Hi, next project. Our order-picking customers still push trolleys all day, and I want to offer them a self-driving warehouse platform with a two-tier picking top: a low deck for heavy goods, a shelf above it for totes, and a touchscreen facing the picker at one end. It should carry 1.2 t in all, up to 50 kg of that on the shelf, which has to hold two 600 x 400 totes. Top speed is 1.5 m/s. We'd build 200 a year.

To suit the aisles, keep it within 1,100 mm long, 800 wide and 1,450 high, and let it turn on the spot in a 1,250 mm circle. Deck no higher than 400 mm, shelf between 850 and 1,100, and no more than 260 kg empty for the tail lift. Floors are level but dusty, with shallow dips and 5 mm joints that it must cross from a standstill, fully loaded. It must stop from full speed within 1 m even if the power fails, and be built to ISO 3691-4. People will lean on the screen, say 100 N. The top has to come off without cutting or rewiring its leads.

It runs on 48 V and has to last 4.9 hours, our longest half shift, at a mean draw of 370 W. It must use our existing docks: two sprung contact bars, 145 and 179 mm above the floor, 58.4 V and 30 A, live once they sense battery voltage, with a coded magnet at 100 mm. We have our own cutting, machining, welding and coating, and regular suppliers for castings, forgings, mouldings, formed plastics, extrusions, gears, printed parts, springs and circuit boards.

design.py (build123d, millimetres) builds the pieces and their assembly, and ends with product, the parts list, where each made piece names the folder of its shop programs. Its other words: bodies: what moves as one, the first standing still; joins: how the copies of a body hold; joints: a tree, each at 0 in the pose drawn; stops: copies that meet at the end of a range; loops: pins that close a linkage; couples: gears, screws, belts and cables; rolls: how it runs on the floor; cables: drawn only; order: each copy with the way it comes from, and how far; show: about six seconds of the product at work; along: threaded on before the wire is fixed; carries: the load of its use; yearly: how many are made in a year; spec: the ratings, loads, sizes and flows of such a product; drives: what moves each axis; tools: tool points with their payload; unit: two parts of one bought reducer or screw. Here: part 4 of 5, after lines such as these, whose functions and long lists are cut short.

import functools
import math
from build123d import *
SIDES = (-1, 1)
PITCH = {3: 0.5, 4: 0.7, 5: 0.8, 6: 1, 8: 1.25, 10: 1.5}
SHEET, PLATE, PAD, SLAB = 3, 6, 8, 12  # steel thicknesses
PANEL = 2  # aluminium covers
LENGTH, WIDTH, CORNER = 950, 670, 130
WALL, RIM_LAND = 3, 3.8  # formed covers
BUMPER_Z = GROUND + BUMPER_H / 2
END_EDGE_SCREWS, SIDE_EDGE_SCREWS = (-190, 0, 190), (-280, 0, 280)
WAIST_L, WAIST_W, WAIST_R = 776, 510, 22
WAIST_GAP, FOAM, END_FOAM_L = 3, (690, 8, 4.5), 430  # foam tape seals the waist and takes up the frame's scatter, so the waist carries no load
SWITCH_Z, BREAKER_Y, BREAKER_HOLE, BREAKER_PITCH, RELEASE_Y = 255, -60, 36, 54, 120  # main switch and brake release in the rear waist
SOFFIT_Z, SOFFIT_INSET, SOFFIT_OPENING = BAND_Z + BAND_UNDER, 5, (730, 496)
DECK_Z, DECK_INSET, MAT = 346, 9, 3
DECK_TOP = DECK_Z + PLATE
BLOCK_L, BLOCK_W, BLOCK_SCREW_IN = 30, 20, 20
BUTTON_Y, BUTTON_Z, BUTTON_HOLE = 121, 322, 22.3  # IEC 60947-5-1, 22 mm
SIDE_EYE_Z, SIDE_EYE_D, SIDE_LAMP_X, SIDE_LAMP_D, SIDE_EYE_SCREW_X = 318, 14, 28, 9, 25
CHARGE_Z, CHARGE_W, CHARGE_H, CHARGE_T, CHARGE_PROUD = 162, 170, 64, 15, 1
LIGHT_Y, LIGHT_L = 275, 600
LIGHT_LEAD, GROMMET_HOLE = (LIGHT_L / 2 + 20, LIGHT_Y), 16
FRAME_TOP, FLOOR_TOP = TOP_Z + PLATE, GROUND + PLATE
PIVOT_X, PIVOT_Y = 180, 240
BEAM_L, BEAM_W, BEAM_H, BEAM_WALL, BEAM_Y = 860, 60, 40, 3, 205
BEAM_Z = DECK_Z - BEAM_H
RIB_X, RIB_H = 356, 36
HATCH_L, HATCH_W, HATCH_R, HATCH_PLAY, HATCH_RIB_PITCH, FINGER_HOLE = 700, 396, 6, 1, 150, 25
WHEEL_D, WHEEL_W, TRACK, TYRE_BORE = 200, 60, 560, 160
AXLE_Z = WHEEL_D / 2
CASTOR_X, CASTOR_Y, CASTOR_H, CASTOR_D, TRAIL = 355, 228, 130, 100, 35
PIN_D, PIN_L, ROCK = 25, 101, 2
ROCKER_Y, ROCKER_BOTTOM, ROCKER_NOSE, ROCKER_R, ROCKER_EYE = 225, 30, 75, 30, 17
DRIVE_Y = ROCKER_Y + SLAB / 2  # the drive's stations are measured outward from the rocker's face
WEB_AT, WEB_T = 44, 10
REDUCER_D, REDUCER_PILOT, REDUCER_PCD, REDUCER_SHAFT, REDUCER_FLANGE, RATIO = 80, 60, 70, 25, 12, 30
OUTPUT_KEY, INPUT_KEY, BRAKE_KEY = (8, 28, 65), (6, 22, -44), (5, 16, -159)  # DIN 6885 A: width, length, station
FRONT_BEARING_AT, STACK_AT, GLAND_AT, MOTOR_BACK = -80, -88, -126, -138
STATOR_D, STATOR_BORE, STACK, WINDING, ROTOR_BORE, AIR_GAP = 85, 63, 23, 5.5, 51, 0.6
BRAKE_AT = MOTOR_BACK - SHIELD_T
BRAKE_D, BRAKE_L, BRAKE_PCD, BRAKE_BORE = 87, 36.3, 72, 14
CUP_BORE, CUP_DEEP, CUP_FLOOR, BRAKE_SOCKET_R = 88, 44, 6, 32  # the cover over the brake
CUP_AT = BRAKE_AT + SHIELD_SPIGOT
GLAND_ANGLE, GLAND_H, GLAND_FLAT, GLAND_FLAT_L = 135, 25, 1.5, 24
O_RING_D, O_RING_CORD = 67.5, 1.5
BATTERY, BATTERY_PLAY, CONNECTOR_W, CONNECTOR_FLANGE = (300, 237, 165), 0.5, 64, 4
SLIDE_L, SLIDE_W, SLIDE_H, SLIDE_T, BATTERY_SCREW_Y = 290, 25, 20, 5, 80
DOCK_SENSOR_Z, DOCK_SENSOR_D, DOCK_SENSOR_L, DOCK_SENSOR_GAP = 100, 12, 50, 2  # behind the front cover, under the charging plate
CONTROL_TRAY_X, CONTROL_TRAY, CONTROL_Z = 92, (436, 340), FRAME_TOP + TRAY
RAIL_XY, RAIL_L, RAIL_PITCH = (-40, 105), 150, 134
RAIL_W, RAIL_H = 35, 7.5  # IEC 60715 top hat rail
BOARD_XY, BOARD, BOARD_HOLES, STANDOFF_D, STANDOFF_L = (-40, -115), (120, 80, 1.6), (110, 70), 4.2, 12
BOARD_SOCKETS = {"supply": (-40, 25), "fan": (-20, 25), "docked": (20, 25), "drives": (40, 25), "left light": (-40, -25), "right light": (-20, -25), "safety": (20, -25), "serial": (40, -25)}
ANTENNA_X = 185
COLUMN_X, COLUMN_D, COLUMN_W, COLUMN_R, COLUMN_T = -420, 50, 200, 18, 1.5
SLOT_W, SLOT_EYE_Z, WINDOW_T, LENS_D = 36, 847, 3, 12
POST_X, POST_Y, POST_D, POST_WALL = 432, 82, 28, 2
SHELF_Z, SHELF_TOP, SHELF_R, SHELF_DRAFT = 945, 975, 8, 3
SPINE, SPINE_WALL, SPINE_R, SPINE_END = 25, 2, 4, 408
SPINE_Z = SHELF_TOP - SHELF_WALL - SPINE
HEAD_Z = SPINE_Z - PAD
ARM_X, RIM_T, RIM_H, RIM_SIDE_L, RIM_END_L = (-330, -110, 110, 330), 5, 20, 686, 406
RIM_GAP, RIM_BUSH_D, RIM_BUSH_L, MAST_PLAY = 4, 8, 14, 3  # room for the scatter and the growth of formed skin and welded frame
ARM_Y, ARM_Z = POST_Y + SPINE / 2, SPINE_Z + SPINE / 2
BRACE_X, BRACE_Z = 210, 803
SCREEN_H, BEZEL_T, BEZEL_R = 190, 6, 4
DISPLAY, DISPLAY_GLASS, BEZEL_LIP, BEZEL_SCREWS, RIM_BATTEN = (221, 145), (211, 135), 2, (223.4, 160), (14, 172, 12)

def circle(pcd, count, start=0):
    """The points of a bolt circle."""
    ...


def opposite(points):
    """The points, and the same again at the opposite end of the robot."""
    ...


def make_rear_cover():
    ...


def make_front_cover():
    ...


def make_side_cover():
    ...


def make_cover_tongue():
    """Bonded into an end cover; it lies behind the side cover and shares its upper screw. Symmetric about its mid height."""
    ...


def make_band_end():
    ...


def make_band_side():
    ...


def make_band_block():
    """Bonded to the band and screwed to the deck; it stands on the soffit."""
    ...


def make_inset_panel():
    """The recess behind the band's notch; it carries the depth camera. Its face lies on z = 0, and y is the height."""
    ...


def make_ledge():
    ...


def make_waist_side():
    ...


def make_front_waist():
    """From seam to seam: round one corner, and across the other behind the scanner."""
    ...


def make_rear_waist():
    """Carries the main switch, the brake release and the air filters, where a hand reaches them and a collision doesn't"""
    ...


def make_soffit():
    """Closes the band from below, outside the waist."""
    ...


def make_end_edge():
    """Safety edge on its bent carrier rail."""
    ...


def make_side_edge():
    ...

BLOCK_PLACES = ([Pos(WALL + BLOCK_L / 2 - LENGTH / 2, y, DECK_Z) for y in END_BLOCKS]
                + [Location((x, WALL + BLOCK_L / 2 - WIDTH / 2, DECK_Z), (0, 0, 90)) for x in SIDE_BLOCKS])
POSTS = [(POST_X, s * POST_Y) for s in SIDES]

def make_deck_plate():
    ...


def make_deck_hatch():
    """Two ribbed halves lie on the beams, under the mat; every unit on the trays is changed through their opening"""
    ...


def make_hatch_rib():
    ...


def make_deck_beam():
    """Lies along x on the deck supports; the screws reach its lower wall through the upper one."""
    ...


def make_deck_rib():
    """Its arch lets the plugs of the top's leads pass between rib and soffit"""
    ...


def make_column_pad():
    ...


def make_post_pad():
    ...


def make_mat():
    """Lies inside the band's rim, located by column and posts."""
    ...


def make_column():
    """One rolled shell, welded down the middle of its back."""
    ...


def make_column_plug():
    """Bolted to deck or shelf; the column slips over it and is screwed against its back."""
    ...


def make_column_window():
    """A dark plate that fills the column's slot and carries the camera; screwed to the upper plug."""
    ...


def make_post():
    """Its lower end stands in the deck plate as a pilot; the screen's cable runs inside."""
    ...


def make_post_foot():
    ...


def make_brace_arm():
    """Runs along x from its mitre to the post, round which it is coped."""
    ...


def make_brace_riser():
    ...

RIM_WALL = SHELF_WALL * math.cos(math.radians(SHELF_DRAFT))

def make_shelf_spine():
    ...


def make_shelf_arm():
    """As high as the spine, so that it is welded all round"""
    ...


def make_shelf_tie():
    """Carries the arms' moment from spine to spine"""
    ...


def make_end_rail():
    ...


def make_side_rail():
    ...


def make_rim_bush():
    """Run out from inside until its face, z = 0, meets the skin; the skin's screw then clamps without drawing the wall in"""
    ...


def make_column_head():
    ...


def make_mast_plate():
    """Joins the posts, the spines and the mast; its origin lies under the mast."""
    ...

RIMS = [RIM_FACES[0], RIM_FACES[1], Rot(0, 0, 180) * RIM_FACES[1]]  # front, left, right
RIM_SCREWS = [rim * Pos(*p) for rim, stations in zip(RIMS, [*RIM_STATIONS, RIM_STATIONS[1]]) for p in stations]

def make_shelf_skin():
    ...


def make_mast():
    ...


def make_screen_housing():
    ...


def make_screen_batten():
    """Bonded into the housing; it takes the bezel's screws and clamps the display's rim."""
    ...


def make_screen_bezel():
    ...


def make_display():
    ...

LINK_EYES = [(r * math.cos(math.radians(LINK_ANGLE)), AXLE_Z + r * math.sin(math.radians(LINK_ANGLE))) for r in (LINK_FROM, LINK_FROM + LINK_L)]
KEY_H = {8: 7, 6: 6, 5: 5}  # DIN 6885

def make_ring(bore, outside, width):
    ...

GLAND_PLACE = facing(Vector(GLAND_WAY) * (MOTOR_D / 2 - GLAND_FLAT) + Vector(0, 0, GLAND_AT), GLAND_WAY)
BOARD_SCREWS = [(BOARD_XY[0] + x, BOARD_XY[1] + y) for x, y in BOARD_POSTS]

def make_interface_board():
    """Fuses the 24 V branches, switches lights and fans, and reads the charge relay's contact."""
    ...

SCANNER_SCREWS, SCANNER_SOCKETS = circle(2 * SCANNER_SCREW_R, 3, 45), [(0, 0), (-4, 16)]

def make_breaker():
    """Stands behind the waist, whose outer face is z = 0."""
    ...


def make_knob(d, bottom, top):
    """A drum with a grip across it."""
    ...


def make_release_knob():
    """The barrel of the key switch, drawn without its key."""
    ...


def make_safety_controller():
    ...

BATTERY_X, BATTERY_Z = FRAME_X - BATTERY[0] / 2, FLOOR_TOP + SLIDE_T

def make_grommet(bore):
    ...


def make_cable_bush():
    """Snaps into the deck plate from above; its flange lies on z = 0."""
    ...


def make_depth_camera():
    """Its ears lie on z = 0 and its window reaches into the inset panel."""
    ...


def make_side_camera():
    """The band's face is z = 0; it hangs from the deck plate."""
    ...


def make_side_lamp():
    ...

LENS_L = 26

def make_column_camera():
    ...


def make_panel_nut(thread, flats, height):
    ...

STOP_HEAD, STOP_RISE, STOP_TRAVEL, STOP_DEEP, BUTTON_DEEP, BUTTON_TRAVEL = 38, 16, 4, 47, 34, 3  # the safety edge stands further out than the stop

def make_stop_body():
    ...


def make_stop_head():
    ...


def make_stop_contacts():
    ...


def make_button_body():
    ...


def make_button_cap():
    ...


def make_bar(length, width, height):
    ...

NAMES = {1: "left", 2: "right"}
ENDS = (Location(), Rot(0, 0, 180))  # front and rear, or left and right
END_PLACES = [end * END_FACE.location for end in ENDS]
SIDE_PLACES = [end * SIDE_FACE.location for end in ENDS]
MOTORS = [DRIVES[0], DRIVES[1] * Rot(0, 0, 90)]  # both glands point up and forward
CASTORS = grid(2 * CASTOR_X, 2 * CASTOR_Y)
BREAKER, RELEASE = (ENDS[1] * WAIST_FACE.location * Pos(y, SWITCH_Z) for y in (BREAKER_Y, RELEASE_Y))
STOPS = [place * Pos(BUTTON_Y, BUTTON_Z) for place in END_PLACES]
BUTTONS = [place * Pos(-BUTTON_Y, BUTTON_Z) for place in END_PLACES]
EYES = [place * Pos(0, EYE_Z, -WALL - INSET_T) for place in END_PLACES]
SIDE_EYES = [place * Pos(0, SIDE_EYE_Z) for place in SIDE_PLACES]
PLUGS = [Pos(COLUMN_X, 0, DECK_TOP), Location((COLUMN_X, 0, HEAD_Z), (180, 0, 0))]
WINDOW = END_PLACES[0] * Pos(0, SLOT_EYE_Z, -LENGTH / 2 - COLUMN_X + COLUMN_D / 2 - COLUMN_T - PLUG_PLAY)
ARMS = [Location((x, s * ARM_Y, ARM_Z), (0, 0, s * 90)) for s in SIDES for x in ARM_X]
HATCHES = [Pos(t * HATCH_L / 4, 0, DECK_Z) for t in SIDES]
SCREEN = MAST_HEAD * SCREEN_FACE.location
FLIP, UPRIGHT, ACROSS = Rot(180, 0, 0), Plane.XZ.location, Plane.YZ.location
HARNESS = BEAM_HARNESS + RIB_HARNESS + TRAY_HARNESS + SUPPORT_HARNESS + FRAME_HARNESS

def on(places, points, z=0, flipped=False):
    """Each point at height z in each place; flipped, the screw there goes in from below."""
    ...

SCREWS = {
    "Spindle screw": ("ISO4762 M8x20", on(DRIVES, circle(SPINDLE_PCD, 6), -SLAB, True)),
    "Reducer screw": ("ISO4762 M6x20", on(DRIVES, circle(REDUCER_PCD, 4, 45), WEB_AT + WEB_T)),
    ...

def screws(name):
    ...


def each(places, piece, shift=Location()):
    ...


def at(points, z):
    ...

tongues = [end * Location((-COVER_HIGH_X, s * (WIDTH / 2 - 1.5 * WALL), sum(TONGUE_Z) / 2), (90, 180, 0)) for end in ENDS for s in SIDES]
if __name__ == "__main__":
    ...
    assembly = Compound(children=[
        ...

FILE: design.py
        Pos(*RAIL_XY, CONTROL_Z + RAIL_H) * make_safety_controller(),  # Safety controller-1
        *each(at(BOARD_SCREWS, FRAME_TOP), make_ring(3, STANDOFF_D, STANDOFF_L)),  # Standoff
        Pos(*BOARD_XY, FRAME_TOP + STANDOFF_L) * make_interface_board(),  # Interface board-1
        Pos(0, 0, FRAME_TOP) * make_ledge(),  # Ledge-1
        *each(ENDS, make_waist_side()),  # Waist side
        make_front_waist(),  # Front waist-1
        ENDS[1] * make_rear_waist(),  # Rear waist-1
        BREAKER * make_breaker(),  # Breaker-1
        BREAKER * make_knob(32, -10, 0),  # Breaker handle-1
        RELEASE * make_button_body(),  # Release switch-1
        RELEASE * make_release_knob(),  # Release knob-1
        RELEASE * Pos(0, 0, -PANEL) * make_panel_nut(22, 25, 3),  # Release nut-1
        Pos(0, 0, SOFFIT_Z) * make_soffit(),  # Soffit-1
        *each(at(opposite([LIGHT_LEAD]), SOFFIT_Z), make_grommet(12)),  # Soffit grommet
        *each(ENDS[::-1], make_bar(LIGHT_L, 12, 4), Pos(0, LIGHT_Y, SOFFIT_Z)),  # Light strip
        *each(ENDS[::-1], make_bar(*FOAM), Pos(0, (WAIST_W - PANEL) / 2, SOFFIT_Z)),  # Foam tape
        *each(ENDS, make_bar(FOAM[1], END_FOAM_L, FOAM[2]), Pos((WAIST_L - PANEL) / 2, 0, SOFFIT_Z)),  # End foam tape
        Pos(0, 0, DECK_Z) * make_deck_plate(),  # Deck plate-1
        *each(HATCHES, make_deck_hatch()),  # Deck hatch
        *each(on(HATCHES, [(k * HATCH_RIB_PITCH, 0) for k in (-1, 0, 1)]), make_hatch_rib(), ACROSS),  # Hatch rib
        *each([Pos(0, s * BEAM_Y, BEAM_Z + BEAM_H / 2) for s in SIDES], make_deck_beam()),  # Deck beam
        *each([Pos(t * RIB_X, 0, DECK_Z) for t in SIDES], make_deck_rib(), ACROSS),  # Deck rib
        Pos(COLUMN_X, 0, DECK_Z - PAD) * make_column_pad(),  # Column pad-1
        Pos(COLUMN_X, 0, DECK_TOP) * make_cable_bush(),  # Cable bush-1
        Pos(POST_X, 0, DECK_Z - PAD) * make_post_pad(),  # Post pad-1
        *each(END_PLACES, make_inset_panel(), Pos(0, 0, -WALL)),  # Inset panel
        *each(EYES, make_depth_camera()),  # Depth camera
        *each(SIDE_EYES, make_side_camera()),  # Side camera
        *each(on(SIDE_EYES, [(s * SIDE_LAMP_X, 0) for s in SIDES]), make_side_lamp()),  # Side lamp
        *each(ENDS, make_band_end()),  # Band end
        *each(ENDS, make_band_side()),  # Band side
        *each([end * place for end in ENDS for place in BLOCK_PLACES], make_band_block()),  # Band block
        *each(SIDE_PLACES, make_bar(70, 24, 4), Pos(ANTENNA_X, BUTTON_Z, -WALL)),  # Antenna
        *each(STOPS, make_stop_body()),  # Stop body
        *each(STOPS, make_stop_head()),  # Stop head
        *each(STOPS, make_panel_nut(22, 26, 6), Pos(0, 0, -WALL)),  # Stop nut
        *each(STOPS, make_stop_contacts()),  # Stop contacts
        *each(BUTTONS, make_button_body()),  # Button body
        *each(BUTTONS, make_button_cap()),  # Button cap
        *each(BUTTONS, make_panel_nut(22, 25, 3), Pos(0, 0, -WALL)),  # Button nut
        make_front_cover(),  # Front cover-1
        ENDS[1] * make_rear_cover(),  # Rear cover-1
        *each(ENDS, make_side_cover()),  # Side cover
        *each(tongues, make_cover_tongue()),  # Cover tongue
        *each(ENDS, make_end_edge()),  # End safety edge
        *each(ENDS, make_side_edge()),  # Side safety edge
        Pos(0, 0, DECK_TOP) * make_mat(),  # Mat-1
        *each(PLUGS, make_column_plug()),  # Column plug
        Pos(COLUMN_X, 0, DECK_TOP) * make_column(),  # Column-1
        WINDOW * make_column_window(),  # Column window-1
        WINDOW * Pos(0, 0, WINDOW_T) * make_column_camera(),  # Column camera-1
        WINDOW * make_panel_nut(LENS_D, 16, 3),  # Camera nut-1
        *each(at(POSTS, DECK_Z), make_post()),  # Post
        *each([Location((x, y, DECK_TOP), (0, 0, 0 if y > 0 else 180)) for x, y in POSTS], make_post_foot()),  # Post foot
        Pos(BRACE_X, POST_Y, BRACE_Z) * make_brace_arm(),  # Brace arm-1
        Pos(BRACE_X, POST_Y, BRACE_Z) * make_brace_riser(),  # Brace riser-1
        *each([Location((SPINE_END, s * POST_Y, ARM_Z), (0, 0, 180)) for s in SIDES], make_shelf_spine()),  # Shelf spine
        *each(ARMS, make_shelf_arm()),  # Shelf arm
        *each([Location((x, SPINE / 2 - POST_Y, ARM_Z), (0, 0, 90)) for x in ARM_X], make_shelf_tie()),  # Shelf tie
        RIMS[0] * Pos(0, 0, -RIM_WALL - RIM_GAP) * make_end_rail(),  # End rail-1
        *each(RIMS[1:], make_side_rail(), Pos(0, 0, -RIM_WALL - RIM_GAP)),  # Side rail
        *each(RIM_SCREWS, make_rim_bush(), Pos(0, 0, -RIM_WALL)),  # Rim bush
        Pos(COLUMN_X, 0, HEAD_Z) * make_column_head(),  # Column head-1
        Pos(POST_X, 0, HEAD_Z) * make_mast_plate(),  # Mast plate-1
        Pos(0, 0, SHELF_Z) * make_shelf_skin(),  # Shelf skin-1
        Pos(POST_X, 0, SPINE_Z) * make_mast(),  # Mast-1
        SCREEN * make_screen_housing(),  # Screen housing-1
        *each(on([SCREEN], [(s * BEZEL_SCREWS[0] / 2, 0) for s in SIDES], -BEZEL_T), make_screen_batten()),  # Screen batten
        SCREEN * make_screen_bezel(),  # Screen bezel-1
        SCREEN * make_display(),  # Touchscreen-1
        *screws("Spindle screw"),  # Spindle screw
        *screws("Reducer screw"),  # Reducer screw
        *screws("Cap screw"),  # Cap screw
        *screws("Motor screw"),  # Motor screw
        *screws("Shield screw"),  # Shield screw
        *screws("Brake screw"),  # Brake screw
        *screws("Encoder screw"),  # Encoder screw
        *screws("Disc screw"),  # Disc screw
        *screws("Castor screw"),  # Castor screw
        *screws("Keeper screw"),  # Keeper screw

        *screws("Belly screw"),  # Belly screw
        *screws("Fan screw"),  # Fan screw
        *screws("Connector screw"),  # Connector screw
        *screws("Power unit screw"),  # Power unit screw
        *screws("Power tray screw"),  # Power tray screw
        *screws("Slide screw"),  # Slide screw
        *screws("End plate screw"),  # End plate screw
        *screws("Battery screw"),  # Battery screw
        *screws("Strip screw"),  # Strip screw
        *screws("Charge block screw"),  # Charge block screw
        *screws("Charge corner screw"),  # Charge corner screw
        *screws("Scanner screw"),  # Scanner screw
        *screws("Levelling screw"),  # Levelling screw
        *screws("Waist screw"),  # Waist screw
        *screws("Breaker screw"),  # Breaker screw
        *screws("Control unit screw"),  # Control unit screw
        *screws("Control tray screw"),  # Control tray screw
        *screws("Rail screw"),  # Rail screw
        *screws("Board screw"),  # Board screw
        *screws("Sensor screw"),  # Sensor screw
        *screws("Camera screw"),  # Camera screw
        *screws("Deck screw"),  # Deck screw
        *screws("Fitting screw"),  # Fitting screw
        *screws("Band screw"),  # Band screw
        *screws("End edge screw"),  # End edge screw
        *screws("Side edge screw"),  # Side edge screw
        *screws("End cover screw"),  # End cover screw
        *screws("Side cover screw"),  # Side cover screw
        *screws("Plug screw"),  # Plug screw
        *screws("Head screw"),  # Head screw
        *screws("Window screw"),  # Window screw
        *screws("Column screw"),  # Column screw
        *screws("Foot screw"),  # Foot screw
        *screws("Mast screw"),  # Mast screw
        *screws("Shelf screw"),  # Shelf screw
        *screws("Housing screw"),  # Housing screw
        *screws("Bezel screw"),  # Bezel screw
    ])


# ---- Cables
# They lie in the harness clips and pass plates in split rubber entries and grommets. Each ends in a keyed plug or a lug; these and the ties between the clips are left out

def cable(d, finish, corners, starts_on="frame", ends_on="frame"):
    """A cable along straight runs, bent to a little over three diameters at each corner. From a rocker it hangs free as far as its second bend."""
    points = [Vector(p) for p in corners]
    ways = [(b - a).normalized() for a, b in zip(points, points[1:])]
    through = [(starts_on, points[0], ways[0])]
    for k, (corner, before, after) in enumerate(zip(points[1:], ways, ways[1:])):
        radius, half = 3.3 * d, math.radians(before.get_angle(after)) / 2
        run, bulge = radius * math.tan(half), radius / math.cos(half) - radius
        body = starts_on if k == 0 else ends_on
        through += [(body, corner - before * run, before), (body, corner + (after - before).normalized() * bulge, (before + after).normalized()), (body, corner + after * run, after)]
    through.append((ends_on, points[-1], ways[-1]))
    return {"d": d, "finish": finish, "through": [[body, [round(v, 2) for v in point], [round(v, 4) for v in way]] for body, point, way in through]}


def socket(name, z=FRAME_TOP + STANDOFF_L + BOARD[2]):
    """A socket of the interface board, or a point over it."""
    return BOARD_XY[0] + BOARD_SOCKETS[name][0], BOARD_XY[1] + BOARD_SOCKETS[name][1], z


def turned(points):
    return [(-x, -y, z) for x, y, z in points]


RED, DARK, ORANGE, GREEN, YELLOW, SIGNAL = (f"{colour} rubber" for colour in ("red", "black", "orange", "green", "yellow", "grey"))
# Leads that run alike at opposite corners. Those of the safety edges have a loop behind their plug, so a cover comes away far enough to unplug it.
END_EDGE_LEAD = [(460, 95, 45.5), (445, 95, 45.5), (445, 95, 110), (445, 145, 110), (445, 145, 50), (445, 175, 50), (445, 175, 200), (330, 175, 200), (320, 185, 190), (291, 200, 190)]
SIDE_EDGE_LEAD = [(155, 320, 45.5), (155, 303, 45.5), (155, 303, 150), (200, 303, 150), (200, 290, 60), (233, 290, 60), (233, 290, 196), (249, 270, 196), (249, 200, 196)]
SCANNER_LEAD = [(395, 260, 190), (395, 260, 160), (415, 240, 160), (415, 200, 160), (415, 165, 195), (325, 165, 195), (315, 165, 185), (277, 165, 185), (277, 200, 185)]
SCANNER_NET = [(390, 275, 190), (390, 275, 165), (410, 255, 165), (410, 200, 165), (410, 170, 195), (335, 170, 195), (315, 170, 175), (263, 165, 175), (263, 200, 175)]
CABLES = [
    # 48 V
    cable(6, RED, [(83, 10, 135), (62, 10, 135), (62, 10, 195), (68, -86, 195), (68, -86, 247), (68, -161, 245), (303, -161, 245), (303, -40, 245), (330, -40, 245)]),  # battery plug to main switch
    cable(6, DARK, [(83, -10, 135), (54, -10, 135), (54, -10, 195), (54, -86, 195), (54, -86, 247), (54, -168, 245), (310, -168, 245), (310, -80, 245), (330, -80, 245)]),  # its return
    cable(6, RED, [(330, -40, 265), (303, -40, 265), (303, -168, 265), (30, -168, 265), (-5, -168, 233), (-118, -168, 233), (-118, -35, 233), (-160, -35, 233), (-160, -35, 105)]),  # main switch to the first contactor
    cable(6, DARK, [(330, -80, 265), (310, -80, 265), (310, -175, 265), (30, -175, 265), (-5, -175, 233), (-330, -175, 233), (-330, -80, 233), (-330, -80, 75)]),  # main switch to the return block
    cable(6, RED, [(-165, -15, 105), (-165, -15, 130), (-205, -15, 130), (-205, -15, 105)]),  # first to second contactor
    cable(3, RED, [(-215, -15, 105), (-215, -15, 120), (-245, -15, 120), (-245, -15, 65)]),  # precharge resistor, across the second contactor
    cable(3, RED, [(-245, -35, 65), (-245, -35, 120), (-215, -35, 120), (-215, -35, 105)]),  # its other end
    cable(6, RED, [(-205, -35, 105), (-205, -35, 160), (-250, -80, 160), (-250, -80, 135)]),  # second contactor to the left drive
    cable(6, DARK, [(-330, -100, 75), (-330, -100, 90), (-330, -120, 110), (-330, -120, 160), (-285, -120, 160), (-285, -80, 160), (-285, -80, 135)]),  # return block to the left drive
    cable(5, RED, [(-260, -70, 135), (-260, -70, 165), (-260, 70, 165), (-260, 70, 135)]),  # on to the right drive
    cable(5, DARK, [(-270, -70, 135), (-270, -70, 160), (-270, 70, 160), (-270, 70, 135)]),  # its return
    cable(5, ORANGE, [(-285, 70, 135), (-285, 70, 160), (-325, 70, 160), (-325, 70, 105), (-290, 35, 105), (-290, 35, 75)]),  # right drive to the brake resistor, two cores
    cable(4, DARK, [(330, -60, 265), (320, -60, 265), (305, -60, 280), (290, -75, 280), (290, -100, 280), (290, -100, 249)]),  # main switch to the fuse holder, two cores
    cable(4, DARK, [(290, -140, 249), (290, -140, 295), (290, -170, 295), (125, -170, 295), (125, 5, 295), (140, 20, 295), (120, 40, 295), (120, 40, 256)]),  # fuse holder to the 24 V converter
    cable(4, DARK, [(120, 75, 256), (120, 75, 280), (120, 115, 280), (120, 115, 256)]),  # on to the 12 V converter
    # Charging
    cable(5, RED, [(-458, -33, 183), (-458, -15, 183), (-400, -15, 183), (-380, -35, 183), (-340, -35, 183), (-340, -35, 105)]),  # upper strip to the relay
    cable(5, RED, [(-340, -15, 105), (-340, -15, 130), (-265, -15, 130), (-265, -15, 70)]),  # relay to fuse
    cable(5, RED, [(-265, -35, 70), (-265, -35, 252), (-265, -161, 252), (303, -161, 252), (303, -20, 252), (330, -20, 252)]),  # fuse to the main switch's third pole
    cable(5, DARK, [(-458, 33, 141), (-458, 15, 141), (-300, 15, 141), (-300, 15, 259), (-300, -161, 259), (310, -161, 259), (310, -100, 252), (330, -100, 252)]),  # lower strip to its fourth pole
    cable(3, SIGNAL, [(-355, -10, 60), (-355, -10, 115), (-355, -30, 115), (-155, -30, 115), (-155, -30, 235), (-60, -30, 235), (-20, -70, 235), (-20, -70, 260), socket("docked", 260), socket("docked")]),  # relay's auxiliary contact to the board
    # Wheel drives
    cable(9, ORANGE, [(-53.4, -105, 153.4), (-70, -105, 170), (-112, -90, 170), (-138, -90, 170), (-180, -83, 170), (-180, -83, 135)], "left rocker"),  # left motor: phases and Hall sensors
    cable(9, ORANGE, [(-53.4, 105, 153.4), (-70, 105, 170), (-112, 90, 170), (-138, 90, 170), (-180, 83, 170), (-180, 83, 135)], "right rocker"),  # right motor
    cable(5, GREEN, [(-20, -25, 100), (-65, -25, 100), (-65, -25, 170), (-65, -70, 170), (-165, -70, 170), (-165, -70, 135)], "left rocker"),  # left encoder
    cable(5, GREEN, [(0, 25, 120), (0, 25, 170), (-85, 25, 170), (-85, 70, 170), (-165, 70, 170), (-165, 70, 135)], "right rocker"),  # right encoder
    cable(4, DARK, [socket("drives"), socket("drives", 265), (-70, -90, 265), (-80, -80, 265), (-150, -80, 265), (-150, -80, 185), (-215, -80, 185), (-215, -80, 135)]),  # board to the left drive, 24 V for its logic
    cable(5, SIGNAL, [(-235, -70, 135), (-235, -70, 150), (-215, -70, 170), (-215, 70, 170), (-235, 70, 150), (-235, 70, 135)]),  # 24 V and CAN from drive to drive
    cable(4, SIGNAL, [(143, -45, 245), (125, -45, 245), (110, -60, 245), (90, -60, 245), (75, -60, 230), (-115, -60, 230), (-115, 80, 230), (-150, 80, 230), (-150, 80, 185), (-215, 80, 185), (-215, 80, 135)]),  # computer to the right drive, CAN
    cable(4, DARK, [(-285, 90, 135), (-285, 90, 155), (-300, 75, 155), (-340, 75, 155), (-340, 75, 105)]),  # 24 V on to the standby battery's charger
    # Brakes
    cable(5, YELLOW, [(10, 145, 281.5), (10, 145, 305), (60, 145, 305), (85, 170, 305), (105, 170, 305), (120, 170, 290), (280, 170, 290), (295, 155, 290), (325, 155, 290), (325, 125, 260), (354, 125, 260)]),  # safety controller to the release switch: both poles, and its report
    cable(4, DARK, [(-340, 55, 105), (-340, 55, 284), (-340, -128, 284), (-388, -128, 332), (-428, -128, 332)]),  # standby battery to the front stop's third contact
    cable(4, DARK, [(-428, -136, 332), (-387, -136, 332), (-341, -136, 286), (-341, -165, 286), (341, -165, 286), (341, 105, 286), (387, 105, 332), (428, 105, 332)]),  # on to the rear stop's
    cable(4, DARK, [(428, 115, 332), (387, 115, 332), (315, 115, 260), (354, 115, 260)]),  # on to the release switch
    cable(4, YELLOW, [(0, -25, 137), (0, -25, 175), (70, -25, 175), (96, -51, 175), (96, -86, 175), (96, -86, 239), (135, -60, 235), (135, 70, 235), (310, 70, 235), (310, 100, 235), (310, 115, 250), (354, 115, 250)], "left rocker"),  # left brake
    cable(4, YELLOW, [(-37, 25, 100), (-68, 25, 100), (-68, 25, 145), (-68, 0, 170), (-68, 0, 240), (-38, 30, 240), (35, 30, 235), (35, 175, 235), (310, 175, 235), (310, 140, 235), (310, 125, 250), (354, 125, 250)], "right rocker"),  # right brake
    # 24 V and 12 V
    cable(5, DARK, [(120, 55, 256), (120, 55, 295), (120, -155, 295), (-70, -155, 295), (-80, -145, 295), socket("supply", 295), socket("supply")]),  # 24 V converter to board
    cable(4, DARK, [socket("safety"), socket("safety", 300), (-20, 65, 300), (10, 65, 300), (10, 65, 281.5)]),  # board to safety controller
    cable(3, DARK, [(-110, 20, 160), (-110, 20, 175), (-96, 0, 195), (-96, 0, 260), (-60, -36, 260), socket("fan", 260), socket("fan")]),  # outlet fan
    cable(3, DARK, [(361, -168, 283), (330, -168, 283), (315, -171, 285.5), (-45, -171, 285.5), (-45, -105, 285.5), socket("fan", 285.5), socket("fan")]),  # left intake fan
    cable(3, DARK, [(361, 15, 283.5), (349, 15, 283.5), (349, -135, 283.5), (361, -135, 283.5)]),  # on to the right one
    cable(2.5, DARK, [(-300, -275, 295), (-322, -275, 295), (-322, -275, 315), (-322, -245, 315), (-322, -230, 300), (-322, -155, 300), (-80, -155, 300), socket("left light", 285), socket("left light")]),  # left light strip
    cable(2.5, DARK, [(300, 275, 295), (322, 275, 295), (322, 275, 315), (322, 240, 315), (340, 240, 295), (340, -165, 295), (295, -165, 295), (280, -165, 310), (260, -165, 290), (-60, -165, 290), socket("right light", 265), socket("right light")]),  # right light strip
    cable(4, DARK, [(120, 130, 256), (120, 130, 285), (120, 65, 285), (160, 65, 245), (160, 45, 245)]),  # 12 V to computer
    cable(4, DARK, [(120, 150, 256), (120, 150, 290), (140, 170, 290), (170, 140, 290), (170, 140, 252)]),  # 12 V to router
    # Stop circuit, all to the safety controller
    cable(4, YELLOW, [(-428, -120, 320), (-375, -120, 320), (-345, -120, 290), (-345, 165, 290), (-80, 165, 290), (-80, 150, 305), (-80, 65, 305), (-80, 65, 281.5)]),  # front stop, two channels
    cable(4, YELLOW, [(428, 120, 320), (375, 120, 320), (345, 120, 290), (345, 175, 290), (15, 175, 290), (0, 175, 305), (0, 145, 305), (0, 145, 281.5)]),  # rear stop
    cable(4, YELLOW, [(-441, 120, 320), (-380, 120, 320), (-360, 120, 300), (-360, 160, 300), (-105, 160, 300), (-90, 145, 300), (-90, 145, 281.5)]),  # front button and its lamp
    cable(4, YELLOW, [(441, -120, 320), (375, -120, 320), (350, -120, 295), (350, -175, 295), (20, -175, 295), (5, -175, 280), (-15, -175, 300), (-15, 50, 300), (0, 65, 300), (0, 65, 281.5)]),  # rear button
    cable(4, YELLOW, [*turned(END_EDGE_LEAD), (-291, -200, 236), (-291, -165, 236), (-130, -165, 236), (-130, 25, 236), (-95, 25, 236), (-80, 40, 236), (-80, 40, 300), (-55, 65, 300), (-55, 65, 281.5)]),  # front safety edge
    cable(4, YELLOW, [*END_EDGE_LEAD, (291, 200, 255), (285, 160, 300), (0, 160, 300), (-15, 145, 300), (-15, 145, 281.5)]),  # rear safety edge
    cable(4, YELLOW, [*turned(SIDE_EDGE_LEAD), (-249, -200, 235), (-249, -170, 235), (-124, -170, 235), (-124, 15, 235), (-85, 15, 235), (-60, 40, 235), (-60, 40, 300), (-15, 65, 300), (-15, 65, 281.5)]),  # left safety edge
    cable(4, YELLOW, [*SIDE_EDGE_LEAD, (249, 200, 265), (249, 170, 295), (-30, 170, 295), (-55, 145, 300), (-55, 145, 281.5)]),  # right safety edge
    cable(5, YELLOW, [*turned(SCANNER_LEAD), (-277, -200, 237), (-277, -160, 237), (-135, -160, 237), (-135, 30, 237), (-100, 65, 237), (-100, 65, 305), (-45, 65, 305), (-45, 65, 281.5)]),  # front scanner: 24 V and two outputs
    cable(5, YELLOW, [*SCANNER_LEAD, (277, 200, 265), (277, 165, 300), (20, 165, 300), (5, 165, 315), (-25, 165, 315), (-25, 145, 295), (-25, 145, 281.5)]),  # rear scanner
    cable(3, YELLOW, [(-180, -10, 60), (-180, -10, 235), (-145, -10, 235), (-90, 45, 235), (-90, 45, 295), (-90, 65, 295), (-90, 65, 281.5)]),  # first contactor: coil and mirror contact
    cable(3, YELLOW, [(-160, 48, 75), (-160, 48, 90), (-148, -9, 90), (-148, -9, 60)]),  # the brake resistor's thermal switch, in series with that coil
    cable(3, YELLOW, [(-225, -10, 60), (-225, -10, 230), (-225, 175, 230), (-225, 175, 295), (-65, 175, 295), (-65, 145, 295), (-65, 145, 281.5)]),  # second contactor
    cable(3, YELLOW, [(-325, -10, 60), (-325, -10, 243), (-310, 5, 243), (-145, 5, 243), (-100, 20, 243), (-35, 35, 243), (-35, 35, 295), (-35, 65, 295), (-35, 65, 281.5)]),  # charge relay's coil
    cable(4, YELLOW, [(-420, 0, 100), (-385, 0, 100), (-385, 0, 160), (-350, 0, 195), (-350, 0, 248), (-330, 10, 248), (-145, 10, 248), (-115, 25, 252), (-25, 35, 252), (-25, 35, 305), (-25, 65, 305), (-25, 65, 281.5)]),  # dock sensor
    cable(4, YELLOW, [(-200, -75, 135), (-200, -75, 150), (-150, -75, 200), (-150, -20, 200), (-150, -20, 235), (-85, 45, 235), (-85, 45, 300), (-65, 65, 300), (-65, 65, 281.5)]),  # left drive: torque off, wheel speed
    cable(4, YELLOW, [(-200, 75, 135), (-200, 75, 230), (-200, 165, 230), (-200, 165, 300), (-100, 165, 300), (-80, 145, 300), (-80, 145, 281.5)]),  # right drive
    # Data
    cable(5, GREEN, [(15, 105, 260), (40, 105, 260), (40, 135, 230), (40, 175, 230), (315, 175, 230), (315, 130, 230), (285, 130, 230), (275, 130, 240), (257, 130, 240)]),  # safety controller to router
    cable(5, GREEN, [(257, 85, 240), (285, 85, 240), (285, 165, 240), (265, 165, 260), (115, 165, 260), (115, -45, 260), (143, -45, 260)]),  # router to computer
    cable(5, GREEN, [*turned(SCANNER_NET), (-263, -200, 260), (-263, -170, 290), (340, -170, 290), (340, 80, 290), (340, 100, 270), (305, 100, 270), (275, 100, 240), (257, 100, 240)]),  # front scanner to router
    cable(5, GREEN, [*SCANNER_NET, (263, 200, 265), (285, 170, 265), (285, 145, 240), (257, 145, 240)]),  # rear scanner to router
    cable(3, DARK, [(185, -328, 320), (185, -315, 320), (185, -305, 310), (185, -280, 310), (210, -242, 310), (230, -240, 290), (230, -175, 290), (345, -175, 290), (345, 90, 290), (225, 90, 290), (225, 90, 252)]),  # left antenna
    cable(3, DARK, [(-185, 328, 320), (-185, 265, 320), (-185, 240, 295), (-130, 240, 295), (-55, 165, 295), (225, 165, 295), (225, 140, 295), (225, 140, 252)]),  # right antenna
    cable(4, SIGNAL, [(83, 0, 120), (46, 0, 120), (46, 0, 185), (82, -40, 185), (82, -86, 185), (82, -86, 245), (143, -86, 245)]),  # battery protection board, RS-485
    cable(3, SIGNAL, [socket("serial"), socket("serial", 253), (115, -140, 253), (128, -145, 245), (143, -145, 245)]),  # board to computer, RS-485
    cable(3, SIGNAL, [(0, -10, 238), (0, -10, 255), (25, -10, 255), (25, -30, 235), (25, -105, 235), (120, -105, 235), (130, -105, 245), (143, -105, 245)]),  # inertial sensor
    cable(3, SIGNAL, [(90, -45, 259), (90, -45, 275), (90, -65, 275), (90, -65, 245), (143, -65, 245)]),  # speaker
    cable(4, SIGNAL, [(-427, -20, 310), (-365, -20, 310), (-350, -20, 295), (-350, -45, 295), (-340, -55, 295), (-340, -160, 295), (100, -160, 295), (120, -160, 275), (120, -125, 275), (120, -125, 245), (143, -125, 245)]),  # front depth camera
    cable(4, SIGNAL, [(427, 20, 310), (370, 20, 310), (360, 20, 300), (335, 20, 300), (335, -170, 300), (115, -170, 300), (115, -130, 260), (115, -85, 260), (143, -85, 260)]),  # rear depth camera
    cable(4, SIGNAL, [(30, -307, 315), (30, -245, 315), (30, -230, 300), (30, -160, 300), (95, -160, 300), (110, -145, 300), (110, -145, 260), (143, -145, 260)]),  # left side camera
    cable(4, SIGNAL, [(30, 307, 315), (30, 245, 315), (30, 230, 300), (30, 170, 300), (105, 170, 300), (140, 165, 265), (140, 165, 240), (140, -45, 240), (105, -80, 240), (105, -105, 240), (125, -105, 260), (143, -105, 260)]),  # right side camera
    cable(3.5, SIGNAL, [(-419.5, 0, 847), (-405, 0, 847), (-405, 0, 480), (-420, 0, 420), (-420, 0, 325), (-380, 0, 325), (-360, 0, 305), (-350, 0, 305), (-335, 0, 290), (-335, -155, 290), (100, -155, 290), (100, -155, 260), (130, -125, 260), (143, -125, 260)]),  # column camera
    cable(6, SIGNAL, [(438.8, 0, 1193.4), (422, 0, 1187.6), (418, 20, 1186), (428, 82, 1186), (432, 82, 1160), (432, 82, 316), (353, 82, 316), (353, 82, 265), (353, 40, 240), (322, 40, 240)]),  # screen, through mast and post to the deck connector: 12 V and Ethernet
    cable(5, SIGNAL, [(290, 30, 254), (290, 30, 270), (290, 10, 290), (335, 10, 290), (335, -160, 290), (115, -160, 290), (115, -95, 290), (115, -65, 260), (143, -65, 260)]),  # deck connector to computer
]
# Inside each motor: the winding's tails come out through the gland, and the brake's leads go to its socket.
WINDING_R = (STATOR_D + STATOR_BORE) / 4
WINDING_TAILS = [GLAND_PLACE * Pos(0, 0, GLAND_H), *[Rot(0, 0, GLAND_ANGLE) * Pos(WINDING_R, 0, z) for z in (GLAND_AT, STACK_AT - STACK - WINDING)]]
BRAKE_TAILS = [Pos(0, BRAKE_SOCKET_R, z) for z in (CUP_AT - CUP_DEEP, BRAKE_AT - BRAKE_L)]
CABLES += [cable(2.5, finish, [(motor * place).position for place in tails], f"{side} rocker", f"{side} rocker")
           for motor, side in zip(MOTORS, NAMES.values()) for finish, tails in ((ORANGE, WINDING_TAILS), (YELLOW, BRAKE_TAILS))]

# ---- The product

def copies(name, *numbers):
    return [f"{name}-{k}" for k in numbers]


def batch(name, count, k=1):
    """The k-th set of so many copies."""
    return copies(name, *range(count * (k - 1) + 1, count * k + 1))


def made(material, finish, *names):
    return {name: {"folder": name.lower().replace(" ", "_"), "material": material, "finish": finish} for name in names}


def bought(name, finish, grams, material="steel", **more):
    return {"bought": name, "finish": finish, "grams": grams, "material": material, **more}


def tapped(d, starts, way, depth, male=False, pitch=None):
    return [{"male": male, "d": d, "pitch": pitch or PITCH[d], "from": list(p), "to": list(Vector(p) + Vector(way) * depth)} for p in starts]


def put(names, way=None, travel=None):
    step = {"put": [names] if isinstance(names, str) else names}
    return {**step, "from": list(way), "travel": travel} if way else step


ABOVE, BELOW, FRONT, REAR = (0, 0, 1), (0, 0, -1), (-1, 0, 0), (1, 0, 0)
WHITE, BLACK, GREY = "#ececf0 paint", "#1c1c1e paint", "#3a3c40 paint"
WHITE_PLASTIC = "#ececf0 plastic"
CASTOR = "twin-wheel swivel castor 100 x 2 x 30 polyurethane, trail 35, height 130, plate holes 105 x 80, 600 kg at 6 km/h"
REDUCER = "planetary reducer 80, two stages, 30:1, 120 N m rated, 190 N m peak, ground output shaft 25 k6"
MOTOR = "frameless torque motor 85 x 23, bore 51, 2.4 N m at 4300 rpm, 6 N m peak, Hall sensors, 48 V 1100 W"
BRAKE = "spring-applied motor brake 4 N m, 3 kJ a stop, 24 V 20 W, keyed hub 14"
ENCODER = "two-channel safety encoder 2500 lines, sealed, pilot 36, hub 8 with flat, 5 V"
WHEEL_BEARING = "deep groove ball bearing 61820-2RS C3, 100 x 125 x 13, 18.3 kN"
STOP = "emergency stop button 22 mm, 38 mm head, twist release, 3 NC, 24 V 6 A"
BUTTON = "stainless start and reset button 22 mm, 1 NO, 5 A, ring lamp 24 V"
MAIN_SWITCH = "four-pole DC circuit breaker 80 V 63 A with lockable rotary handle, for panels, load sides bridged in pairs"
RELEASE_SWITCH = "panel key switch 22 mm, spring return, key comes out at rest, three changeover contacts, 24 V 5 A"
AIR_FILTER = "fan filter 60 x 60, holes 50, with a snap-on cover over its washable mat"
DOCK_SWITCH = "coded magnetic safety switch M12 x 1 with its two nuts, 24 V, two channels"
SIDE_CAMERA = "side camera module with two lamps, USB 5 V 2 W"
COLUMN_CAMERA = "barrel camera M12 with its nut, USB 5 V 1 W"

PIECES = {
    **made("structural steel S355", GREY, "Top plate", "Frame wall", "Bulkhead", "Floor", "Outrigger", "Fork gusset", "Fork web", "Pivot lug", "Ear", "Support cap", "Castor pad", "Rocker plate",
           "Rear rocker plate", "Neck tube", "Neck cheek", "Pivot boss", "Deck plate", "Deck hatch", "Hatch rib", "Deck beam", "Deck rib", "Column pad", "Post pad"),
    **made("mild steel S235", GREY, "Bumper bar", "Mirrored bumper bar", "Cover bracket", "Deck support"),
    **made("structural steel S355", "zinc steel", "Link plate"),
    **made("mild steel S235", "zinc steel", "Keeper", "Battery retainer", "Charge bracket"),
    **made("mild steel S235", BLACK, "Post", "Post foot", "Brace arm", "Brace riser", "Shelf spine", "Shelf arm", "Shelf tie", "End rail", "Side rail", "Column head", "Mast plate"),
    **made("mild steel S235", WHITE, "Column"),
    **made("steel C45", "steel", "Pivot pin", "Link pin"),
    **made("steel C45", "blackened steel", "Spindle", "Hub", "Hub cap", "Coupling driver", "Bearing spacer", "Inner spacer", "Motor shaft", "Motor shield"),
    **made("phosphor bronze", "bronze", "Coupling ring"),
    **made("aluminium 6061-T6", "black anodised aluminium", "Motor housing", "Brake cover"),
    **made("aluminium 6061-T6", "aluminium", "Column plug", "Inset panel"),
    **made("aluminium 5052-H32", "aluminium", "Power tray", "Control tray", "Belly plate", "Bay panel"),
    **made("aluminium 5052-H32", "black anodised aluminium", "Scanner plate"),
    **made("aluminium 5052-H32", WHITE, "Ledge", "Waist side", "Front waist", "Rear waist", "Soffit"),
    **made("aluminium 6063-T6", WHITE, "Mast"),
    **made("ABS", WHITE, "Front cover", "Rear cover", "Side cover", "Band end", "Band side", "Shelf skin", "Screen housing", "Screen bezel"),
    **made("ABS", WHITE_PLASTIC, "Cover tongue", "Band block", "Screen batten"),
    **made("HDPE", "white plastic", "Battery slide"),
    **made("rubber EPDM", "#3b3938 rubber", "Mat"),
    **made("aluminium 6061-T6", "#3a3636 paint", "Column window"),
    **made("phenolic laminate", "#a8806e plastic", "Charge block"),
    **made("copper", "copper", "Charge strip", "Contact sleeve"),
    **made("FR4", "green", "Interface board"),
    **{name: {"bought": size} for name, (size, _) in SCREWS.items()},
    **{name: {"bought": SCREWS[name][0], "finish": "blackened steel"} for name in ("Strip screw", "Charge block screw", "Foot screw", "Window screw")},
    **{name: {"bought": SCREWS[name][0], "finish": "#dcdce0 paint"} for name in ("End cover screw", "Side cover screw")},
    "Strip nut": {"bought": "ISO4032 M5"},
    "Fan nut": {"bought": "ISO4032 M4"},
    "Rim bush": bought("threaded adjusting bush M8 outside, M4 inside, 14 long, hex socket, with a locking patch", "zinc steel", 4,
                       threads=tapped(RIM_BUSH_D, [(0, 0, 0)], BELOW, RIM_BUSH_L, True) + tapped(4, [(0, 0, 0)], BELOW, RIM_BUSH_L - 4)),
    "Spring washer": bought("spring washer DIN 127 B 5, 2.4 free, drawn flat", "zinc steel", 0.4, "spring steel"),
    "Ring terminal": bought("bare crimp ring terminal DIN 46234 5-6, for 6 mm2", "tin", 2, "copper"),
    "Tyre": bought("press-on tyre 200 x 60, bore 160 H7, cast polyurethane 92 Shore A on a steel ring, 800 kg", "#242424 plastic", 1660, "polyurethane on steel"),
    "Standoff": {"bought": f"STANDOFF M3x{STANDOFF_L}"},
    "Motor gland": {"bought": "GLAND M16"},
    "Flange O-ring": {"bought": f"ORING {O_RING_D}x{O_RING_CORD}"},
    **{f"Front bearing {ring}": {"bought": "BEARING 6004"} for ring in ("inner", "outer")},
    **{f"Rear bearing {ring}": {"bought": "BEARING 6002"} for ring in ("inner", "outer")},
    "Wheel bearing inner": bought(WHEEL_BEARING, "steel", 127, "bearing steel"),
    "Wheel bearing outer": bought(WHEEL_BEARING, "steel", 180, "bearing steel"),
    "Wave spring": bought("bearing preload wave spring 31.6 x 26.5, 3 free, 1.5 fitted, 90 N", "blackened steel", 1, "spring steel"),
    "Hub seal": bought("rotary shaft seal 110 x 130 x 12, type A, NBR", "black rubber", 100, "rubber"),
    "Circlip": bought("shaft circlip DIN 471 100 x 3", "blackened steel", 45, "spring steel", flexible=True),
    "Link circlip": bought("shaft circlip DIN 471 12 x 1", "blackened steel", 0.4, "spring steel", flexible=True),
    **{name: bought(f"parallel key DIN6885 A {key[0]} x {KEY_H[key[0]]} x {key[1]}, steel C45", "steel", grams) for name, key, grams in
       (("Output key", OUTPUT_KEY, 12), ("Input key", INPUT_KEY, 6), ("Brake key", BRAKE_KEY, 3))},
    "Pivot bush": bought("flanged composite bush 25 x 28 x 21.5, flange 35", "bronze", 24, "steel with sintered bronze and PTFE lining"),
    "Link bush": bought("wrapped composite bush 16 x 18 x 12", "bronze", 5, "steel with sintered bronze and PTFE lining"),
    "Buffer": bought("polyurethane bump stop 25 x 25, 90 Shore A, stud M6 x 6", "black rubber", 24, "polyurethane rubber", threads=tapped(6, [(0, 0, 0)], ABOVE, PLATE, True)),
    "Levelling column": bought("silicone levelling column 14 x 18 free, 14 fitted, bore 5.5", "black rubber", 2, "silicone"),
    "Castor plate": bought(CASTOR, "zinc steel", 1200),
    "Castor fork": bought(CASTOR, "zinc steel", 900),
    "Castor wheels": bought(CASTOR, "#242424 plastic", 900, "polyurethane on steel"),
    "Reducer case": bought(REDUCER, "blackened steel", 1900, threads=tapped(6, [(*p, WEB_AT) for p in circle(REDUCER_PCD, 4, 45)], BELOW, 14)),
    "Reducer input": bought(REDUCER, "steel", 200),
    "Reducer output": bought(REDUCER, "steel", 700),
    "Stator": bought(MOTOR, "steel", 291, "laminated silicon steel"),
    "End winding": bought(MOTOR, "copper", 85, "copper, potted"),
    "Rotor": bought(MOTOR, "nickel", 191, "steel ring with neodymium magnets"),
    "Brake body": bought(BRAKE, "zinc steel", 820),
    "Brake disc": bought(BRAKE, "black plastic", 80),
    "Encoder case": bought(ENCODER, "black plastic", 35, "PBT"),
    "Brake socket": bought("panel socket M8, two poles, 4 A, with its angled plug", "nickel", 12, "brass", threads=tapped(8, [(0, 0, 0)], BELOW, CUP_FLOOR, True, 1)),
    "Encoder disc": bought(ENCODER, "aluminium", 8, "aluminium"),
    "Encoder cap": bought(ENCODER, "black plastic", 0.5, "PBT"),
    "Fan": bought("axial fan 60 x 60 x 25, 24 V 2 W", "black plastic", 60, "PBT"),
    "Fan guard": bought("finger guard 60 x 60, holes 50", "black plastic", 6, "ABS"),
    "Fan filter": bought(AIR_FILTER, "white plastic", 6, "ABS"),
    "Filter cover": bought(AIR_FILTER, "white plastic", 5, "ABS"),
    "Cable entry": bought("split EPDM cable entry grommet for a 64 x 50 window in 6 mm plate, four lips for 3 to 6 mm, with blanking plugs", "black rubber", 36, "rubber EPDM"),
    "Motor cable entry": bought("split EPDM cable entry grommet for a 64 x 50 window in 6 mm plate, lips for 9 and 5 mm", "black rubber", 36, "rubber EPDM"),
    "Harness clip": bought("self-adhesive nylon harness clip, loop 27 x 21", "black plastic", 2.4, "PA6"),
    "Edge trim": bought("EPDM edge trim for 6 mm plate, 212 long", "black rubber", 10, "rubber EPDM"),
    "Soffit grommet": bought("open EPDM grommet for a 16 mm hole, bore 12, 2 mm panel", "black rubber", 1, "rubber"),
    "Lead grommet": bought("EPDM grommet for a 16 mm hole, for a 5 mm lead, 2 mm panel", "black rubber", 1.5, "rubber"),
    "Cable bush": bought("nylon snap grommet bush for a 20 mm hole, bore 15, 6 mm panel", "black plastic", 2, "PA6"),
    "Servo drive": bought("servo drive 48 V, 30 A rated, 75 A peak, CAN, safe torque off, braking chopper", "black anodised aluminium", 600, "aluminium"),
    "Contactor": bought("DC contactor 80 V 150 A, 24 V coil, mirror contact", "black plastic", 380, "PBT"),
    "Precharge resistor": bought("wirewound resistor 22 ohm 25 W in an aluminium case", "brass", 25, "aluminium"),
    "Brake resistor": bought("fail-safe braking resistor 1.5 ohm 200 W, 5 kJ, in an aluminium case, with an opening thermal switch 24 V 2 A", "aluminium", 260, "aluminium"),
    "Charge relay": bought("DC relay 80 V 50 A, 24 V coil, mirror contact", "grey plastic", 330, "PBT"),
    "Dock sensor": bought(DOCK_SWITCH, "nickel", 30, "brass", threads=tapped(DOCK_SENSOR_D, [(0, 0, 0)], BELOW, DOCK_SENSOR_L, True, 1)),
    "Sensor nut": bought(DOCK_SWITCH, "nickel", 4, "brass", threads=tapped(DOCK_SENSOR_D, [(0, 0, 0)], BELOW, 4, False, 1)),
    "Charge fuse": bought("bolt-in fuse 80 V 40 A in its holder", "black plastic", 40, "PA6"),
    "Return block": bought("junction block 150 A, four shrouded studs", "black plastic", 70, "PA6"),
    "Standby battery": bought("NiMH standby battery 24 V 1 Ah with its charger and a 3 A fuse", "green plastic", 450, "ABS"),
    "Converter 24 V": bought("fused DC converter 48 V to 24 V 10 A", "aluminium", 300, "aluminium"),
    "Converter 12 V": bought("fused DC converter 48 V to 12 V 10 A", "aluminium", 300, "aluminium"),
    "Breaker": bought(MAIN_SWITCH, "light grey plastic", 420, "PA6", threads=tapped(4, [(s * BREAKER_PITCH / 2, 0, -PANEL) for s in SIDES], BELOW, 8)),
    "Breaker handle": bought(MAIN_SWITCH, "red plastic", 10, "PA6"),
    "Release switch": bought(RELEASE_SWITCH, "stainless steel", 32, "stainless steel 304", threads=tapped(22, [(0, 0, 0)], BELOW, 16, True, 1)),
    "Release knob": bought(RELEASE_SWITCH, "nickel", 10, "brass"),
    "Release nut": bought(RELEASE_SWITCH, "nickel", 5, "brass", threads=tapped(22, [(0, 0, 0)], BELOW, 3, False, 1)),
    "Fuse holder": bought("blade fuse holder 80 V with a 10 A fuse", "black plastic", 25, "PA6"),
    "Computer": bought("fanless computer 12 V 45 W, CAN, two RS-485, two Ethernet, seven USB", "black anodised aluminium", 1900, "aluminium"),
    "Router": bought("wireless router with a five-port Ethernet switch, 12 V 5 W", "#2f4f7f paint", 300, "aluminium"),
    "Speaker": bought("boxed USB speaker with its amplifier, 5 V 3 W", "black plastic", 120, "ABS"),
    "Deck connector": bought("12-pole deck connector with plug, 5 A", "grey plastic", 70, "PA6"),
    "Inertial sensor": bought("inertial sensor, six axes, USB 5 V", "#c8641e paint", 60, "aluminium"),
    "Equipment rail": bought("top hat rail IEC 60715 35 x 7.5, 150 long", "zinc steel", 50),
    "Safety controller": bought("safety controller 24 V 5 W, two channels, safe outputs 2 A, speed monitor, Ethernet, clip for 35 mm rail", "yellow plastic", 450, "PC"),
    "Battery": bought("LiFePO4 battery 48 V 45 Ah in a steel case, 80 A, 160 A peak, with fuse, protection board and thermistors", BLACK, 19000,
                      threads=tapped(6, [(BATTERY[0] / 2, s * BATTERY_SCREW_Y, CHARGE_Z - BATTERY_Z) for s in SIDES], FRONT, 12)),
    "Battery plug": bought("two-pole blind-mate battery plug 160 A with floating contacts and signal pins, flange 64, holes 50", "red plastic", 160, "PC"),
    "Scanner": bought("safety laser scanner 270 degrees, 24 V 4 W, Ethernet", "black plastic", 250, "PC", threads=tapped(4, [(*p, 0) for p in SCANNER_SCREWS], ABOVE, 9)),
    "Depth camera": bought("depth camera 90 x 25 x 25, USB 5 V 3 W", "#202024 plastic", 80, "aluminium"),
    "Side camera": bought(SIDE_CAMERA, "black plastic", 70, "aluminium", threads=tapped(4, [(s * SIDE_EYE_SCREW_X, DECK_Z - SIDE_EYE_Z, -BLOCK_SCREW_IN) for s in SIDES], (0, -1, 0), 12)),
    "Side lamp": bought(SIDE_CAMERA, "#b8b8bc plastic", 1, "PC"),
    "Column camera": bought(COLUMN_CAMERA, "black plastic", 12, "aluminium", threads=tapped(LENS_D, [(0, 0, 0)], BELOW, LENS_L, True, 1)),
    "Camera nut": bought(COLUMN_CAMERA, "nickel", 3, "brass", threads=tapped(LENS_D, [(0, 0, 0)], BELOW, 3, False, 1)),
    "Antenna": bought("self-adhesive patch antenna 2.4 and 5 GHz", "black plastic", 10, "ABS"),
    "Light strip": bought("self-adhesive LED strip 24 V 6 W, 600 long", "white plastic", 35, "PC"),
    "Foam tape": bought("self-adhesive EPDM foam tape 8 x 4.5, 690 long", "black rubber", 4, "foam"),
    "End foam tape": bought("self-adhesive EPDM foam tape 8 x 4.5, 430 long", "black rubber", 2.5, "foam"),
    "Stop body": bought(STOP, "black plastic", 14, "PA6", threads=tapped(22, [(0, 0, 0)], BELOW, 13, True, 1.5)),
    "Stop head": bought(STOP, "#d2400f plastic", 14, "PA6"),
    "Stop nut": bought(STOP, "grey plastic", 4, "PA6", threads=tapped(22, [(0, 0, 0)], BELOW, 6, False, 1.5)),
    "Stop contacts": bought(STOP, "grey plastic", 38, "PA6"),
    "Button body": bought(BUTTON, "stainless steel", 29, "stainless steel 304", threads=tapped(22, [(0, 0, 0)], BELOW, 16, True, 1)),
    "Button cap": bought(BUTTON, "stainless steel", 5, "stainless steel 304"),
    "Button nut": bought(BUTTON, "nickel", 5, "brass", threads=tapped(22, [(0, 0, 0)], BELOW, 3, False, 1)),
    "End safety edge": bought("safety edge 25 x 20 EPDM, 8k2 switch strip, M8 socket, on a bent aluminium rail", "#1a1a1a rubber", 460, "EPDM on aluminium",
                              threads=tapped(4, [(-LENGTH / 2, y, BUMPER_Z) for y in END_EDGE_SCREWS], FRONT, 8)),
    "Side safety edge": bought("safety edge 25 x 20 EPDM, 8k2 switch strip, M8 socket, on a straight aluminium rail", "#1a1a1a rubber", 360, "EPDM on aluminium",
                               threads=tapped(4, [(x, -WIDTH / 2, BUMPER_Z) for x in SIDE_EDGE_SCREWS], (0, -1, 0), 8)),
    "Touchscreen": bought("touchscreen 10 inch, 12 V 8 W", "#303236 plastic", 650, "glass"),
}
CASTOR_NAMES = ("front left", "front right", "rear left", "rear right")
END_NAMES = {1: "front", 2: "rear"}


def one(k, *names):
    """The k-th copy of each piece."""
    return [f"{name}-{k}" for name in names]


def castor_parts(k):
    return one(k, "Castor plate", "Castor fork", "Castor wheels")


BODIES, JOINTS, LOOPS, JOINS, ORDER = {"frame": []}, [], [], [], []


def join(how, first, *others):
    JOINS.extend([first, other, how] for other in others)


for k, side in NAMES.items():
    s = SIDES[k - 1]
    BODIES[f"{side} rocker"] = [
        *one(k, "Rocker plate", "Pivot boss", "Neck tube", "Neck cheek", "Castor pad", "Castor plate", "Spindle", "Inner spacer", "Circlip", "Reducer case", "Motor housing", "Motor shield", "Stator", "Front bearing outer",
             "Rear bearing outer", "Wave spring", "Flange O-ring", "Motor gland", "Brake body", "Brake cover", "Brake socket", "Encoder case", "Encoder cap"), f"Link bush-{2 * k - 1}",
        *[copy for name, count in (("Pivot bush", 2), ("Wheel bearing inner", 2), ("End winding", 2), ("Spindle screw", 6), ("Reducer screw", 4), ("Motor screw", 4), ("Shield screw", 4),
                                   ("Brake screw", 3), ("Encoder screw", 2), ("Castor screw", 4)) for copy in batch(name, count, k)]]
    BODIES[f"{side} rear rocker"] = [f"Rear rocker plate-{k}", *one(k + 2, "Pivot boss", "Neck tube", "Neck cheek", "Castor pad", "Castor plate"), f"Link bush-{2 * k}",
                                     *batch("Pivot bush", 2, k + 2), *batch("Castor screw", 4, k + 2)]
    BODIES[f"{side} link"] = [*batch("Link plate", 2, k), *batch("Link pin", 2, k), *batch("Link circlip", 4, k)]
    BODIES[f"{side} wheel"] = [*one(k, "Hub", "Tyre", "Hub seal", "Bearing spacer", "Hub cap", "Coupling ring", "Coupling driver", "Reducer output", "Output key"),
                               *batch("Wheel bearing outer", 2, k), *batch("Cap screw", 6, k)]
    BODIES[f"{side} rotor"] = one(k, "Motor shaft", "Rotor", "Front bearing inner", "Rear bearing inner", "Input key", "Brake key", "Reducer input", "Brake disc", "Encoder disc", "Disc screw")
    axle = {"at": [0, s * TRACK / 2, AXLE_Z], "axis": [0, -1, 0]}  # positive toward the charging end
    near, far = ({**axle, "at": [x, s * ROCKER_Y, z]} for x, z in LINK_EYES)
    # A level floor holds the rockers in the middle; over a sill the load swings them as far as the buffers.
    JOINTS += [{"name": f"{side} rocker", "type": "hinge", "on": "frame", "moves": f"{side} rocker", **axle, "at": [-PIVOT_X, s * PIVOT_Y, AXLE_Z], "range": [-ROCK, ROCK], "holds_by": "load"},
               {"name": f"{side} rear rocker", "type": "hinge", "on": "frame", "moves": f"{side} rear rocker", **axle, "at": [PIVOT_X, s * PIVOT_Y, AXLE_Z]},
               {"name": f"{side} link", "type": "hinge", "on": f"{side} rocker", "moves": f"{side} link", **near},
               {"name": f"{side} wheel", "type": "hinge", "on": f"{side} rocker", "moves": f"{side} wheel", **axle},
               {"name": f"{side} rotor", "type": "hinge", "on": f"{side} rocker", "moves": f"{side} rotor", **axle, "at": [0, s * (DRIVE_Y + STACK_AT), AXLE_Z]}]
    LOOPS.append({"between": [f"{side} link", f"{side} rear rocker"], **far})
for k, (name, (x, y)) in enumerate(zip(CASTOR_NAMES, CASTORS), 1):
    BODIES[f"{name} swivel"], BODIES[f"{name} castor"] = one(k, "Castor fork"), one(k, "Castor wheels")
    JOINTS += [{"name": f"{name} swivel", "type": "hinge", "on": f"{NAMES[k]} rocker" if k in NAMES else f"{NAMES[k - 2]} rear rocker", "moves": f"{name} swivel", "at": [x, y, CASTOR_H - 15], "axis": [0, 0, 1]},
               {"name": f"{name} castor", "type": "hinge", "on": f"{name} swivel", "moves": f"{name} castor", "at": [x + TRAIL, y, CASTOR_D / 2], "axis": [0, -1, 0]}]

for k, end in END_NAMES.items():
    for name, piece, places, travel in (("stop", "Stop head", STOPS, STOP_TRAVEL), ("button", "Button cap", BUTTONS, BUTTON_TRAVEL)):
        BODIES[f"{end} {name}"] = one(k, piece)
        JOINTS.append({"name": f"{end} {name}", "type": "slide", "on": "frame", "moves": f"{end} {name}", "at": list(places[k - 1].position), "axis": [-SIDES[k - 1], 0, 0], "range": [0, travel]})
BODIES["main switch"], BODIES["brake release"] = ["Breaker handle-1"], ["Release knob-1"]
JOINTS += [{"name": "main switch", "type": "hinge", "on": "frame", "moves": "main switch", "at": list(BREAKER.position), "axis": list(REAR), "range": [0, 90], "holds_by": one(1, "Breaker", "Breaker handle")},
           {"name": "brake release", "type": "hinge", "on": "frame", "moves": "brake release", "at": list(RELEASE.position), "axis": list(REAR), "range": [0, 90], "holds_by": "hand"}]

# Frame, deck, hatches, rockers and shelf frame are MIG welded.
join("weld", "Top plate-1", *batch("Frame wall", 2), *batch("Bulkhead", 2), *batch("Outrigger", 4), *batch("Fork gusset", 4), *batch("Pivot lug", 8), *batch("Ear", 4), *batch("Deck support", 4),
     *batch("Cover bracket", 4))
join("weld", "Deck plate-1", *batch("Deck beam", 2), *batch("Deck rib", 2), "Column pad-1", "Post pad-1")
join("weld", "Brace arm-1", "Post-2", "Brace riser-1")
join("weld", "Brace riser-1", "Shelf spine-2")
BARS = ("Bumper bar-1", "Mirrored bumper bar-1", "Mirrored bumper bar-2", "Bumper bar-2")
for k, (bar, side, plate) in enumerate(zip(BARS, 2 * list(NAMES), batch("Rocker plate", 2) + batch("Rear rocker plate", 2)), 1):
    join("weld", *one(k, "Deck support", "Support cap"))
    join("weld", f"Frame wall-{side}", bar, *one(k, "Outrigger", "Fork gusset", "Ear"))
    join("weld", bar, f"Outrigger-{k}")
    for lug in batch("Pivot lug", 2, k):
        join("weld", lug, *one(k, "Outrigger", "Fork gusset", "Fork web"))
    join("weld", *one(k, "Fork web", "Outrigger", "Fork gusset"))
    join("weld", plate, *one(k, "Pivot boss", "Castor pad", "Neck tube"))
    join("weld", *one(k, "Neck tube", "Castor pad", "Neck cheek"))
    join("weld", *one(k, "Neck cheek", "Pivot boss"))
    join("press", f"Pivot boss-{k}", *batch("Pivot bush", 2, k))
for k in NAMES:
    join("weld", f"Frame wall-{k}", *batch("Bulkhead", 2), *batch("Floor", 2))
    join("weld", *one(k, "Bulkhead", "Floor"))
    join("weld", f"Deck beam-{k}", *batch("Deck rib", 2))
    join("weld", f"Deck hatch-{k}", *batch("Hatch rib", 3, k))
    join("rests", f"Deck hatch-{k}", *batch("Deck beam", 2))
    join("weld", *one(k, "Post", "Post foot"), "Mast plate-1")
    join("weld", f"Shelf spine-{k}", "Mast plate-1", "Column head-1", "End rail-1", *batch("Shelf arm", 4, k), *batch("Shelf tie", 4))
    join("weld", f"Side rail-{k}", *batch("Shelf arm", 4, k))
    join("press", f"Rocker plate-{k}", f"Link bush-{2 * k - 1}")
    join("press", f"Rear rocker plate-{k}", f"Link bush-{2 * k}")
    for pin, clip in zip(2 * batch("Link pin", 2, k), batch("Link circlip", 4, k)):
        join("snap", clip, pin)
    join("press", *one(k, "Hub", "Tyre", "Hub seal"), *batch("Wheel bearing outer", 2, k))
    join("press", *one(k, "Motor shaft", "Front bearing inner", "Rear bearing inner"))
    join("press", *one(k, "Coupling driver", "Reducer output"))
    join("glue", *one(k, "Motor housing", "Front bearing outer"))
    join("snap", *one(k, "Circlip", "Spindle"))
    join("glue", *one(k, "Motor housing", "Stator"))
    join("glue", *one(k, "Motor shaft", "Rotor"))
    join("glue", ("Front cover-1", "Rear cover-1")[k - 1], *batch("Cover tongue", 2, k))
    join("glue", f"Band end-{k}", *batch("Band block", 6, k)[:2])
    join("glue", f"Band side-{k}", *batch("Band block", 6, k)[2:], f"Antenna-{k}")
    join("glue", "Soffit-1", *one(k, "Light strip", "Foam tape", "End foam tape"))
    join("snap", *one(k, "Filter cover", "Fan filter"))
join("glue", "Screen housing-1", *batch("Screen batten", 2))
join("rests", "Mat-1", "Deck plate-1")
join("snap", "Bulkhead-1", *batch("Motor cable entry", 2))
join("snap", "Top plate-1", *batch("Cable entry", 2, 1))
join("snap", "Control tray-1", *batch("Cable entry", 2, 2))
join("snap", "Bay panel-1", *batch("Lead grommet", 2))
join("glue", "Top plate-1", "Edge trim-1")
for k, (host, *_) in enumerate(HARNESS, 1):
    join("glue", host, f"Harness clip-{k}")
join("snap", "Soffit-1", *batch("Soffit grommet", 2))
